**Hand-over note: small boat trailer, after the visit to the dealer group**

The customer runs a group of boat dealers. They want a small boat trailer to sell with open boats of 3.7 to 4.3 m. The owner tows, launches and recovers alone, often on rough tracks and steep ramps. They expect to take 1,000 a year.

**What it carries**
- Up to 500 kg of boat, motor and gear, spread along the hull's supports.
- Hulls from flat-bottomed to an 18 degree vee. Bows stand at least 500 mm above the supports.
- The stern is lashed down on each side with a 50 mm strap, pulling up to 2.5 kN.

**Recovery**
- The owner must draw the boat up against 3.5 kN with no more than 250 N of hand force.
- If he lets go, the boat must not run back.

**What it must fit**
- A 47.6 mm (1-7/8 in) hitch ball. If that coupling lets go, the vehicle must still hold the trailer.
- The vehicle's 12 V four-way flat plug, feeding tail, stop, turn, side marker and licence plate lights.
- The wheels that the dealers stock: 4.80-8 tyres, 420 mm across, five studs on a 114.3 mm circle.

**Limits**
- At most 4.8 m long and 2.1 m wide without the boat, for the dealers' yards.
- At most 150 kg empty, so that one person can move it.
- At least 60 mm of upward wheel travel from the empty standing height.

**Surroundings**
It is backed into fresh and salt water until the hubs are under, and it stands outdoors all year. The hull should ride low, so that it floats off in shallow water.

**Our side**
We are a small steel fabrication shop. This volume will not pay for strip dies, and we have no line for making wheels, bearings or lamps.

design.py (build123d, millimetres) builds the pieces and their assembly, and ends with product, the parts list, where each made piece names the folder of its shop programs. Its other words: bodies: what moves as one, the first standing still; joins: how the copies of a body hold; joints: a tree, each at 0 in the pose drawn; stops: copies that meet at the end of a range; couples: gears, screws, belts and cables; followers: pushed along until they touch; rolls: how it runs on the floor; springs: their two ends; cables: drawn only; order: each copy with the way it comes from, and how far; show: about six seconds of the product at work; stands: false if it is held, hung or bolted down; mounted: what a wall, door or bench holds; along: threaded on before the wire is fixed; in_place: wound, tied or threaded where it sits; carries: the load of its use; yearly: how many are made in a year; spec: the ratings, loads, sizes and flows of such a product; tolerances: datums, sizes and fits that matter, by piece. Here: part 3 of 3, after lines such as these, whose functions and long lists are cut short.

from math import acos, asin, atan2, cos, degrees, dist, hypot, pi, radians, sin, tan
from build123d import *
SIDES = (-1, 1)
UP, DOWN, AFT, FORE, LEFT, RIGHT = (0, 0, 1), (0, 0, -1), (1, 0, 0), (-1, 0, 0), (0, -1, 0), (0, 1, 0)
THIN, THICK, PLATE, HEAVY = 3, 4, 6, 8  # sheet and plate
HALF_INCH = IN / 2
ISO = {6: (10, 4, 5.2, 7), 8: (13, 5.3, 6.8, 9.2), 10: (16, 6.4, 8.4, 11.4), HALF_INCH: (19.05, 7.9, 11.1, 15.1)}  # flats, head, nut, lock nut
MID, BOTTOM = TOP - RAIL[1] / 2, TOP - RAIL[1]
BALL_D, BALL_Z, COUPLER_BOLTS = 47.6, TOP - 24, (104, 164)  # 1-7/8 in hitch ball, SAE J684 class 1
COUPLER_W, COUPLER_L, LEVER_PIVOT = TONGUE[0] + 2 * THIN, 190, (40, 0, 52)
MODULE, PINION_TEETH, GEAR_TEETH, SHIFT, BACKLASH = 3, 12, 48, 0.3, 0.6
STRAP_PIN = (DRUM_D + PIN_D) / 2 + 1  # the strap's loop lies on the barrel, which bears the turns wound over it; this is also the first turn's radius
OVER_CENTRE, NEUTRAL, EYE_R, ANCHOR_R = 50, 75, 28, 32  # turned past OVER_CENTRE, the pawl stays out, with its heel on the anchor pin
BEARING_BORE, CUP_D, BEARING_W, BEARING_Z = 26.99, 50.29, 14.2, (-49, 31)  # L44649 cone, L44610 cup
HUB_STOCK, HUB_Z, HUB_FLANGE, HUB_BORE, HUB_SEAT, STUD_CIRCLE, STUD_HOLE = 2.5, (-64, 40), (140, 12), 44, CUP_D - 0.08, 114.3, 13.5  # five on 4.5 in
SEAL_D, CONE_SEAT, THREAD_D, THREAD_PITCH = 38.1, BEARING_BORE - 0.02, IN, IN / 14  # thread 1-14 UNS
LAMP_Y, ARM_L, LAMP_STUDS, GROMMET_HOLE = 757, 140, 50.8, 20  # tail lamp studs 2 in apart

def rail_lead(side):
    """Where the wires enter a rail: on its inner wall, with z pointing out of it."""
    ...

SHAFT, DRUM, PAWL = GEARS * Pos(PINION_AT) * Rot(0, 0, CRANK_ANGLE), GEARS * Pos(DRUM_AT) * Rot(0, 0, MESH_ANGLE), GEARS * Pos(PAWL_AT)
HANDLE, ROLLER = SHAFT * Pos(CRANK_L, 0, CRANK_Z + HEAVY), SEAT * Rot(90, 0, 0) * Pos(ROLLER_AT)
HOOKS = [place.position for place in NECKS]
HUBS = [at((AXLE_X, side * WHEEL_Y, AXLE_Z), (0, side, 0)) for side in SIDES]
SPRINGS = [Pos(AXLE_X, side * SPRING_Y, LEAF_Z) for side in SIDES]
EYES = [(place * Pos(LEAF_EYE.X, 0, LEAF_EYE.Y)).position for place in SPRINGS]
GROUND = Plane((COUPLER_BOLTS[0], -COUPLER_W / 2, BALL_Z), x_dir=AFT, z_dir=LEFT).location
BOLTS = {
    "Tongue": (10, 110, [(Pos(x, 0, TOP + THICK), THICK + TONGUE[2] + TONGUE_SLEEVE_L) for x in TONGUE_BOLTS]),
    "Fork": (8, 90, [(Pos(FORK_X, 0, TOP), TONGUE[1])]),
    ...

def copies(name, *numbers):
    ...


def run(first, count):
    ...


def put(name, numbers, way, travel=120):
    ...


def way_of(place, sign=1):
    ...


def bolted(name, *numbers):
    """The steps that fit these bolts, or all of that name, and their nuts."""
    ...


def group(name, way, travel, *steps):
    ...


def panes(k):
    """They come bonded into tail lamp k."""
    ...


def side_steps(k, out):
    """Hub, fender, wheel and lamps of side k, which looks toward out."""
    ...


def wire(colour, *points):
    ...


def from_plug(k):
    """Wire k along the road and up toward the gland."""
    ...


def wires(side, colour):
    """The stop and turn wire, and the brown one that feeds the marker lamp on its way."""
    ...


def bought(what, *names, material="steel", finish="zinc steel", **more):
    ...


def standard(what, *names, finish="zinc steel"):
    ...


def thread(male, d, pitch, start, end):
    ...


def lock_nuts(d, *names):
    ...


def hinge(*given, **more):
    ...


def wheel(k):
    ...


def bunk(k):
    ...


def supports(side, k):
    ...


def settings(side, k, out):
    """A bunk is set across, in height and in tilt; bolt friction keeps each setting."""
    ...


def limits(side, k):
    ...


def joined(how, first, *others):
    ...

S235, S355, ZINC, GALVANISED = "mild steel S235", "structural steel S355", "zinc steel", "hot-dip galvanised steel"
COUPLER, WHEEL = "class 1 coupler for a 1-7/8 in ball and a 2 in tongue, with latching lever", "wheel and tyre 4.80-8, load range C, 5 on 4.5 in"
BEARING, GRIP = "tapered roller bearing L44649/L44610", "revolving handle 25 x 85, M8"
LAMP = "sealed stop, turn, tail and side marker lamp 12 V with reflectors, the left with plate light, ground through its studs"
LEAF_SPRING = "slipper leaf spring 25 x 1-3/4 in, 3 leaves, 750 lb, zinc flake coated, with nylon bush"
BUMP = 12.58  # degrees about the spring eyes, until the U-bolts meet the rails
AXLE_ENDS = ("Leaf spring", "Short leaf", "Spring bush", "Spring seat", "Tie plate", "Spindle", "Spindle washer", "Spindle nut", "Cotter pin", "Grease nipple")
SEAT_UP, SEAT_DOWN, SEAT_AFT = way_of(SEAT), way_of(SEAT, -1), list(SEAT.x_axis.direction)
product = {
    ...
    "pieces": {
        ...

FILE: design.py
        **{f"{name} bolt": {"bought": f"{'ISO10642' if name == 'Slipper' else 'ISO4017'} M{d}x{length}", "finish": ZINC}  # class 8.8, plated like their nuts
           for name, (d, length, _) in BOLTS.items() if name not in ("Spring", "Winch", "Pawl")},
        **lock_nuts(8, "Fork nut", "Fender nut", "Pawl nut", "Strap nut"), **standard("ISO7040 M10", "Pivot nut", "Tilt nut"),
        **lock_nuts(10, *[f"{name} nut" for name in ("Tongue", "Hanger", "Slipper", "Coupler", "Post", "Brace", "Seat", "Winch", "Drum", "Axle", "Upright", "Crank")]),
        **bought("shackle bolt 1/2-20 x 3 in, grade 5, plain shank", "Spring bolt", threads=[thread(True, HALF_INCH, IN / 20, (0, 0, -3 * IN), (0, 0, -2 * IN))]),
        **bought("lock nut 1/2-20", "Spring nut", threads=[thread(False, HALF_INCH, IN / 20, (0, 0, 0), (0, 0, ISO[HALF_INCH][2]))]),  # run up snug only
        **bought("cup square bolt with short neck ISO 8678 M10 x 25, class 8.8", "Winch bolt", threads=[thread(True, 10, 1.5, (0, 0, -25), (0, 0, -6))]),
        **bought("wafer head socket screw M8 x 25, class 8.8", "Pawl bolt", threads=[thread(True, 8, 1.25, (0, 0, -25), (0, 0, 0))]),
        **bought("socket screw ISO 4762 M5 x 16, with nylon patch", "Marker screw", threads=[thread(True, 5, 0.8, (0, 0, -16), (0, 0, 0))]),

        **bought("hexagon bolt ISO 4017 M10 x 25, class 8.8, with thread lock patch", "Chain bolt", threads=[thread(True, 10, 1.5, (0, 0, -25), (0, 0, 0))]),
        **standard("ISO7040 M6", "Lamp nut"), **standard("ISO4035 M8", "Handle nut"), **standard("ISO4762 M8x65", "Strap screw"),
        **standard("ISO7089 M10", "Upright washer", "Crank washer"), **standard("GLAND M12", "Gland", finish="black plastic"),
        **bought("gland lock nut M12 x 1.5", "Gland nut", material="PA6", finish="grey plastic", threads=[thread(False, 12, 1.5, (0, 0, 0), (0, 0, 3))]),
        **bought("circlip DIN 471 16 x 1, stainless", "Shaft clip", material="stainless spring steel 301", finish="stainless steel", flexible=True),
        **bought("grooved pin with neck DIN 1469 C 5 x 16", "Pawl pin"), **bought("grooved pin with neck DIN 1469 C 5 x 25", "Anchor pin"),
        **bought(COUPLER, "Coupler", "Coupler lever"),
        **bought("safety chain 3/16 in, class 1, with end link and S-hook", "Left chain", "Right chain"),
        **bought("heavy washer DIN 7349, 10.5 x 25 x 4", "Chain washer"),
        **bought("shim rings DIN 988 10 x 16, zinc-plated, picked to suit, about 2 mm in all", "Fork shim"),
        **bought(LEAF_SPRING, "Leaf spring", "Short leaf", material="spring steel", finish="zinc flake coated steel"),  # one pack
        **bought(LEAF_SPRING, "Spring bush", material="PA6", finish="white plastic"),
        **bought("ribbed tube plug 60 x 40, LDPE", "Post plug", material="LDPE", finish="black plastic"),
        **bought(WHEEL, "Rim", finish="white paint"), **bought(WHEEL, "Tyre", material="rubber", finish="black rubber", grams=2600),
        **bought(BEARING, "Bearing cone", "Bearing cup", finish="steel"),
        **bought("double-lip grease seal 1.5 x 1.98 in, NBR", "Grease seal", material="rubber NBR", finish="black rubber"),  # in a steel case
        **bought("knurled wheel stud 1/2-20", "Wheel stud", threads=[thread(True, 12.7, 1.27, (0, 0, 22), (0, 0, 0))]),
        **bought("lug nut 1/2-20, 60 degree seat", "Lug nut", threads=[thread(False, 12.7, 1.27, (0, 0, -3), (0, 0, 12))]),
        **bought("spindle washer 1 in", "Spindle washer"),
        **bought("slotted jam nut 1-14", "Spindle nut", threads=[thread(False, THREAD_D, THREAD_PITCH, (0, 0, 0), (0, 0, 14))]),
        **bought("cotter pin 1/8 x 1-3/4 in", "Cotter pin", set=True),
        **bought("grease nipple M10 x 1", "Grease nipple", threads=[thread(True, 10, 1, (0, 0, 0), (0, 0, -6))]),
        **bought("dust cap 1.98 in, open for greasing", "Dust cap"),
        **bought("dust cap plug, CR", "Cap plug", material="rubber CR", finish="black rubber"),
        **bought("stainless staple 12 x 13", "Staple", material="stainless steel 304"),
        **bought("lag screw DIN 571 6 x 30, galvanised", "Lag screw", threads=[thread(True, 6, -2.6, (0, 0, -THIN), (0, 0, -30))]),
        **bought("polyester winch strap 50 mm x 4.57 m, with hook", "Strap", material="fabric", finish="black fabric",
                 grams=350, flexible=True),  # its hook is rigid steel
        **bought("flanged bronze bush 16 x 20 x 8", "Bush", material="sintered bronze", finish="bronze"),
        **bought(GRIP, "Handle pin", threads=[thread(True, 8, 1.25, (0, 0, 0), (0, 0, -14))]), **bought(GRIP, "Handle", material="PP", finish="black plastic"),
        **bought(LAMP, "Tail lamp", material="ASA", finish="black plastic", grams=160,
                 threads=[thread(True, 6, 1, (side * LAMP_STUDS / 2, 0, 0), (side * LAMP_STUDS / 2, 0, -16)) for side in SIDES]),
        **bought(LAMP, "Tail lens", material="acrylic", finish="#b01818 plastic", grams=50),
        **bought(LAMP, "Side lens", material="acrylic", finish="#b01818 plastic"), **bought(LAMP, "Plate window", material="acrylic", finish="clear"),
        **bought("marker lamp 12 V 5 W, ground through its screw", "Marker lamp", material="ASA", finish="black plastic", grams=25),
        **bought("snap-on amber lens with reflector, 78 x 60", "Marker lens", material="PC", finish="#f09a18 plastic"),
        **bought("grommet for a 20 mm hole, EPDM", "Grommet", material="rubber EPDM", finish="black rubber"),
        **bought("grommet for a 10 mm hole in 4 mm, EPDM", "Tongue grommet", material="rubber EPDM", finish="black rubber"),
        **bought("grommet for a 10 mm hole in 2.5 mm, EPDM", "Rail grommet", material="rubber EPDM", finish="black rubber"),
        **bought("four-way flat plug 12 V, moulded on its harness", "Plug", material="PVC", finish="black plastic"),
        **bought("ring terminal M10, tinned", "Ground terminal", material="copper", finish="tin"),
    },
    "bodies": {
        "frame": [],
        "axle": [*copies("Axle tube"), *[f"{name}-{k}" for name in AXLE_ENDS for k in (1, 2)], *copies("Bearing cone", *run(1, 4)),
                 *copies("Axle U-bolt", *run(1, 4)), *copies("Axle nut", *run(1, 8))],
        "left wheel": wheel(1), "right wheel": wheel(2), "left bunk": bunk(1), "right bunk": bunk(2), "lever": ["Coupler lever-1"],
        "crank": ["Winch shaft-1", "Pinion-1", "Shaft spacer-1", "Ratchet-1", "Shaft clip-1", "Shaft clip-2",
                  "Crank-1", "Crank washer-1", "Crank nut-1", "Handle pin-1", "Handle nut-1"],
        "drum": ["Drum barrel-1", "Drum flange-1", "Drum flange-2", "Drum gear-1", "Strap sleeve-1", "Strap screw-1", "Strap nut-1", "Strap-1"],
        "handle": ["Handle-1"], "roller": ["Strap roller-1"], "pawl": ["Pawl-1", "Pawl pin-1"], **supports("left", 1), **supports("right", 2)},
    "joins": [  # all welds are MIG fillets; each spindle also has two plug welds
        *[join for k, rail in ((1, "Left rail-1"), (2, "Right rail-1")) for join in (
            *joined("weld", rail, "Front cross member-1", "Rear cross member-1", "Nose plate-1", f"Nose packer-{k}",
                    f"Lamp arm-{k}", f"Rear pocket-{k}", *copies("Hanger plate", 2 * k - 1, 2 * k)), *joined("weld", f"Nose packer-{k}", "Lower plate-1"),
            *joined("weld", "Axle tube-1", f"Spindle-{k}", f"Spring seat-{k}"), *joined("weld", f"Fender-{k}", f"Front pocket-{k}", f"Fender plate-{k}"),
            *joined("press", f"Hub-{k}", *copies("Wheel stud", *run(5 * k - 4, 5)), *copies("Bearing cup", 2 * k - 1, 2 * k), f"Grease seal-{k}", f"Dust cap-{k}"),
            *joined("snap", f"Dust cap-{k}", f"Cap plug-{k}"), *joined("snap", f"Lamp arm-{k}", *copies("Grommet", 2 * k - 1, 2 * k)),
            *joined("snap", rail, *copies("Rail grommet", k, k + 2)), *joined("snap", "Tongue-1", f"Tongue grommet-{k}"),
            *joined("weld", f"Seat packer-{k}", "Winch seat-1", "Seat heel-1"),
            *joined("snap", f"Marker lamp-{k}", f"Marker lens-{k}"), *joined("glue", f"Tail lamp-{k}", *panes(k)),
            *joined("press", "Winch frame-1", f"Bush-{k}"))],
        *joined("weld", "Chain bracket-1", "Tongue-1", "Chain boss-1"), *joined("weld", "Front cross member-1", "Fork bush-1"),
        *joined("weld", "Brace-1", "Post-1", "Brace foot-1"), *joined("weld", "Winch seat-1", "Seat heel-1"), *joined("press", "Post-1", "Post plug-1"),
        *joined("press", "Pawl-1", "Pawl pin-1"), *joined("press", "Winch frame-1", "Anchor pin-1"),
        *joined("weld", "Drum barrel-1", "Drum flange-1", "Drum flange-2", "Drum gear-1")],
    "joints": [
        hinge("bump", "axle", EYES[0], LEFT, range=[0, BUMP], flexes="Leaf spring-1"),
        *[hinge(name, name, place.position, RIGHT, on="axle") for name, place in zip(("left wheel", "right wheel"), HUBS)],
        *settings("left", 1, LEFT), *settings("right", 2, RIGHT),
        hinge("lever", "lever", Vector(LEVER_PIVOT) + (0, 0, BALL_Z), LEFT, range=[0, 80], holds_by=["Coupler lever-1", "Coupler-1"]),  # by its own latch
        hinge("crank", "crank", SHAFT.position, RIGHT, holds_by=["Pawl-1", "Ratchet-1"]),  # one way only, against the strap's pull
        hinge("drum", "drum", DRUM.position, RIGHT), hinge("handle", "handle", HANDLE.position, RIGHT, on="crank"),
        hinge("pawl", "pawl", PAWL.position, LEFT, range=[0, NEUTRAL]), hinge("roller", "roller", ROLLER.position, RIGHT)],
    "stops": [{"joint": "bump", "at": BUMP, "between": ["Axle U-bolt-1", "Left rail-1"]},
              {"joint": "pawl", "at": NEUTRAL, "between": ["Pawl-1", "Anchor pin-1"]}, *limits("left", 1), *limits("right", 2)],
    "couples": [{"follows": "drum", "drive": "crank", "ratio": -PINION_TEETH / GEAR_TEETH, "between": ["Drum gear-1", "Pinion-1"]}],
    "followers": [{"joint": "pawl", "between": ["Pawl-1", "Ratchet-1"], "toward": -1}],  # past OVER_CENTRE its spring pulls it the other way
    "springs": [*[{"copy": f"Leaf spring-{k + 1}", "from": ["frame", list(EYES[k])], "to": ["axle", list(SPRINGS[k].position)]} for k in (0, 1)],
                {"copy": "Pawl spring-1", "from": ["pawl", list(HOOKS[0])], "to": ["frame", list(HOOKS[1])]}],
    "rolls": {"along": list(FORE), "wheels": [["left wheel", "Tyre-1"], ["right wheel", "Tyre-2"]]},
    "cables": [*wires(-1, "yellow"), *wires(1, "green"), wire("white", *from_plug(-1), ((62, -50, BOTTOM), UP), ((GROUND * Pos(-22, 0, 2)).position, AFT))],
    "order": [  # each weldment is coated before anything is bolted to it, and the wires are pulled in before the lamps go on
        put("Front cross member", [1], UP), put("Fork bush", [1], AFT), put("Rear cross member", [1], UP), put("Left rail", [1], LEFT), put("Right rail", [1], RIGHT),
        put("Nose plate", [1], UP), put("Nose packer", [1, 2], DOWN), put("Lower plate", [1], DOWN), put("Hanger plate", run(1, 4), DOWN),
        *[put(name, [k], out) for name in ("Lamp arm", "Rear pocket") for k, out in ((1, LEFT), (2, RIGHT))],
        *[put("Rail grommet", [k], way_of(rail_lead(side)), 8) for k, side in enumerate(SIDES, 1)],
        *group("tongue", FORE, 1000, put("Chain bracket", [1], UP), put("Chain boss", [1], LEFT), put("Tongue", [1], UP)),
        put("Tongue sleeve", [1, 2], DOWN), *bolted("Tongue"), put("Fork shim", [1], AFT, 30), *bolted("Fork"),
        put("Hanger", [1, 3], DOWN), *bolted("Hanger"), put("Hanger", [2, 4], DOWN), put("Wear pad", [1, 2], DOWN), *bolted("Slipper"),
        *group("axle", DOWN, 200, put("Axle tube", [1], UP), put("Spindle", [1], LEFT), put("Spindle", [2], RIGHT), put("Spring seat", [1, 2], DOWN),
               *[{"put": [f"Leaf spring-{k}", f"Short leaf-{k}", f"Spring bush-{k}"], "from": list(DOWN), "travel": 120} for k in (1, 2)],
               put("Axle U-bolt", run(1, 4), UP), put("Tie plate", [1, 2], DOWN), put("Axle nut", run(1, 8), DOWN)),
        put("Spring sleeve", [1, 2], DOWN, 40), *bolted("Spring"),
        *[step for k, way, back in ((1, FORE, AFT), (2, AFT, FORE)) for step in (
            put("Upright", [k, k + 2], way), put("Bunk U-bolt", [k, k + 2], back),
            *[put(name, [2 * k - 1, 2 * k, 2 * k + 3, 2 * k + 4], way, 40) for name in ("Upright washer", "Upright nut")])],
        put("Licence bracket", [1], AFT), *side_steps(1, LEFT), *side_steps(2, RIGHT),
        put("Gland", [1], DOWN, 20), {"put": ["Gland nut-1"], "path": [[0, 0, 6], [-40, 0, 0]]}, put("Coupler sleeve", [1, 2], RIGHT, 60),
        {"put": ["Coupler-1", "Coupler lever-1"], "from": list(UP), "travel": 100}, put("Ground terminal", [1], LEFT), *bolted("Coupler"), put("Plug", [1], FORE),
        {"put": ["Left chain-1", "Right chain-1"], "in_place": "threaded"},
        *[put(name, [k], out, 30) for k, out in ((1, LEFT), (2, RIGHT)) for name in ("Chain washer", "Chain bolt")],
        *group("stand", SEAT_UP, 200, put("Post", [1], UP), put("Brace", [1], FORE), put("Brace foot", [1], DOWN, 30), put("Post plug", [1], SEAT_UP, 20)),
        *bolted("Post"), put("Backing plate", [1], DOWN), *bolted("Brace"),
        *group("seat", SEAT_UP, 120, put("Winch seat", [1], UP), put("Seat packer", [1, 2], SEAT_DOWN), put("Seat heel", [1], SEAT_DOWN)),
        *group("roller", SEAT_DOWN, 60, put("Strap roller", [1], UP), put("Stop sleeve", [2], LEFT)),
        *group("bow stop", SEAT_AFT, 120, put("Bow stop", [1], UP), put("Stop sleeve", [1], LEFT)), *bolted("Seat"),
        *group("winch", SEAT_UP, 120, put("Winch frame", [1], UP), put("Winch bolt", run(1, 3), SEAT_UP),
               put("Pinion", [1], SEAT_UP), put("Shaft spacer", [1], SEAT_UP), put("Ratchet", [1], SEAT_UP), put("Winch shaft", [1], LEFT, 130),
               put("Bush", [1], LEFT, 45), put("Bush", [2], RIGHT, 20), put("Shaft clip", [1], LEFT, 45), put("Shaft clip", [2], RIGHT, 20),
               put("Anchor pin", [1], LEFT, 40), put("Pawl bush", [1], RIGHT, 20), *group("pawl", RIGHT, 20, put("Pawl", [1], UP), put("Pawl pin", [1], RIGHT, 25)),
               *bolted("Pawl"), put("Pawl spring", [1], RIGHT, 20),
               *group("drum", DRUM.x_axis.direction, 150, put("Drum barrel", [1], UP), put("Drum flange", [1], RIGHT), put("Drum gear", [1], RIGHT),
                      put("Drum flange", [2], LEFT), put("Strap sleeve", [1], DRUM.x_axis.direction), put("Strap screw", [1], RIGHT),
                      put("Strap nut", [1], LEFT), {"put": ["Strap-1"], "in_place": "wound"}, put("Drum sleeve", [1], LEFT)), *bolted("Drum")),
        put("Winch nut", run(1, 3), SEAT_DOWN, 22), put("Crank", [1], LEFT), put("Crank washer", [1], LEFT), put("Crank nut", [1], LEFT),
        {"put": ["Handle pin-1", "Handle-1"], "from": list(LEFT), "travel": 20}, put("Handle nut", [1], RIGHT, 8)],
    "show": [{"move": {"lever": 80}, "seconds": 0.7}, {"move": {"lever": 0}, "seconds": 0.7}, {"move": {"left bunk": -15, "right bunk": 15}, "seconds": 0.8},
             {"move": {"crank": 720}, "seconds": 2.2, "steady": True}, {"light": True, "seconds": 0.4}, {"move": {"roll": 700}, "seconds": 1.5}],
    "carries": [{"on": ["Carpet-1", "Carpet-2"], "newtons": 5600}],
    "tolerances": {"Hub": {"features": [{"at": [HUB_SEAT / 2, 0, z], "size": "H6"} for z in (BEARING_Z[0] + 7, BEARING_Z[1] - 7)]}},
    "stands": False, "mounted": ["Coupler-1"],  # its nose rides on the vehicle's hitch ball, and unhitched it rests on the chain bracket
    "spec": {"size": [None, 1820, None], "volts": 12, "use": "vehicle, outdoor, wet", "mates": [["Hub-1", "PCD 114.3"]],
             "loads": [{"joint": "crank", "newtons": 250}, {"on": "Drum barrel-1", "newtons": 4000, "way": list(AFT)}],
             "work": [{"drive": "crank", "by": "arm", "out": "drum", "newtons": 4000 * STRAP_PIN}]},
}
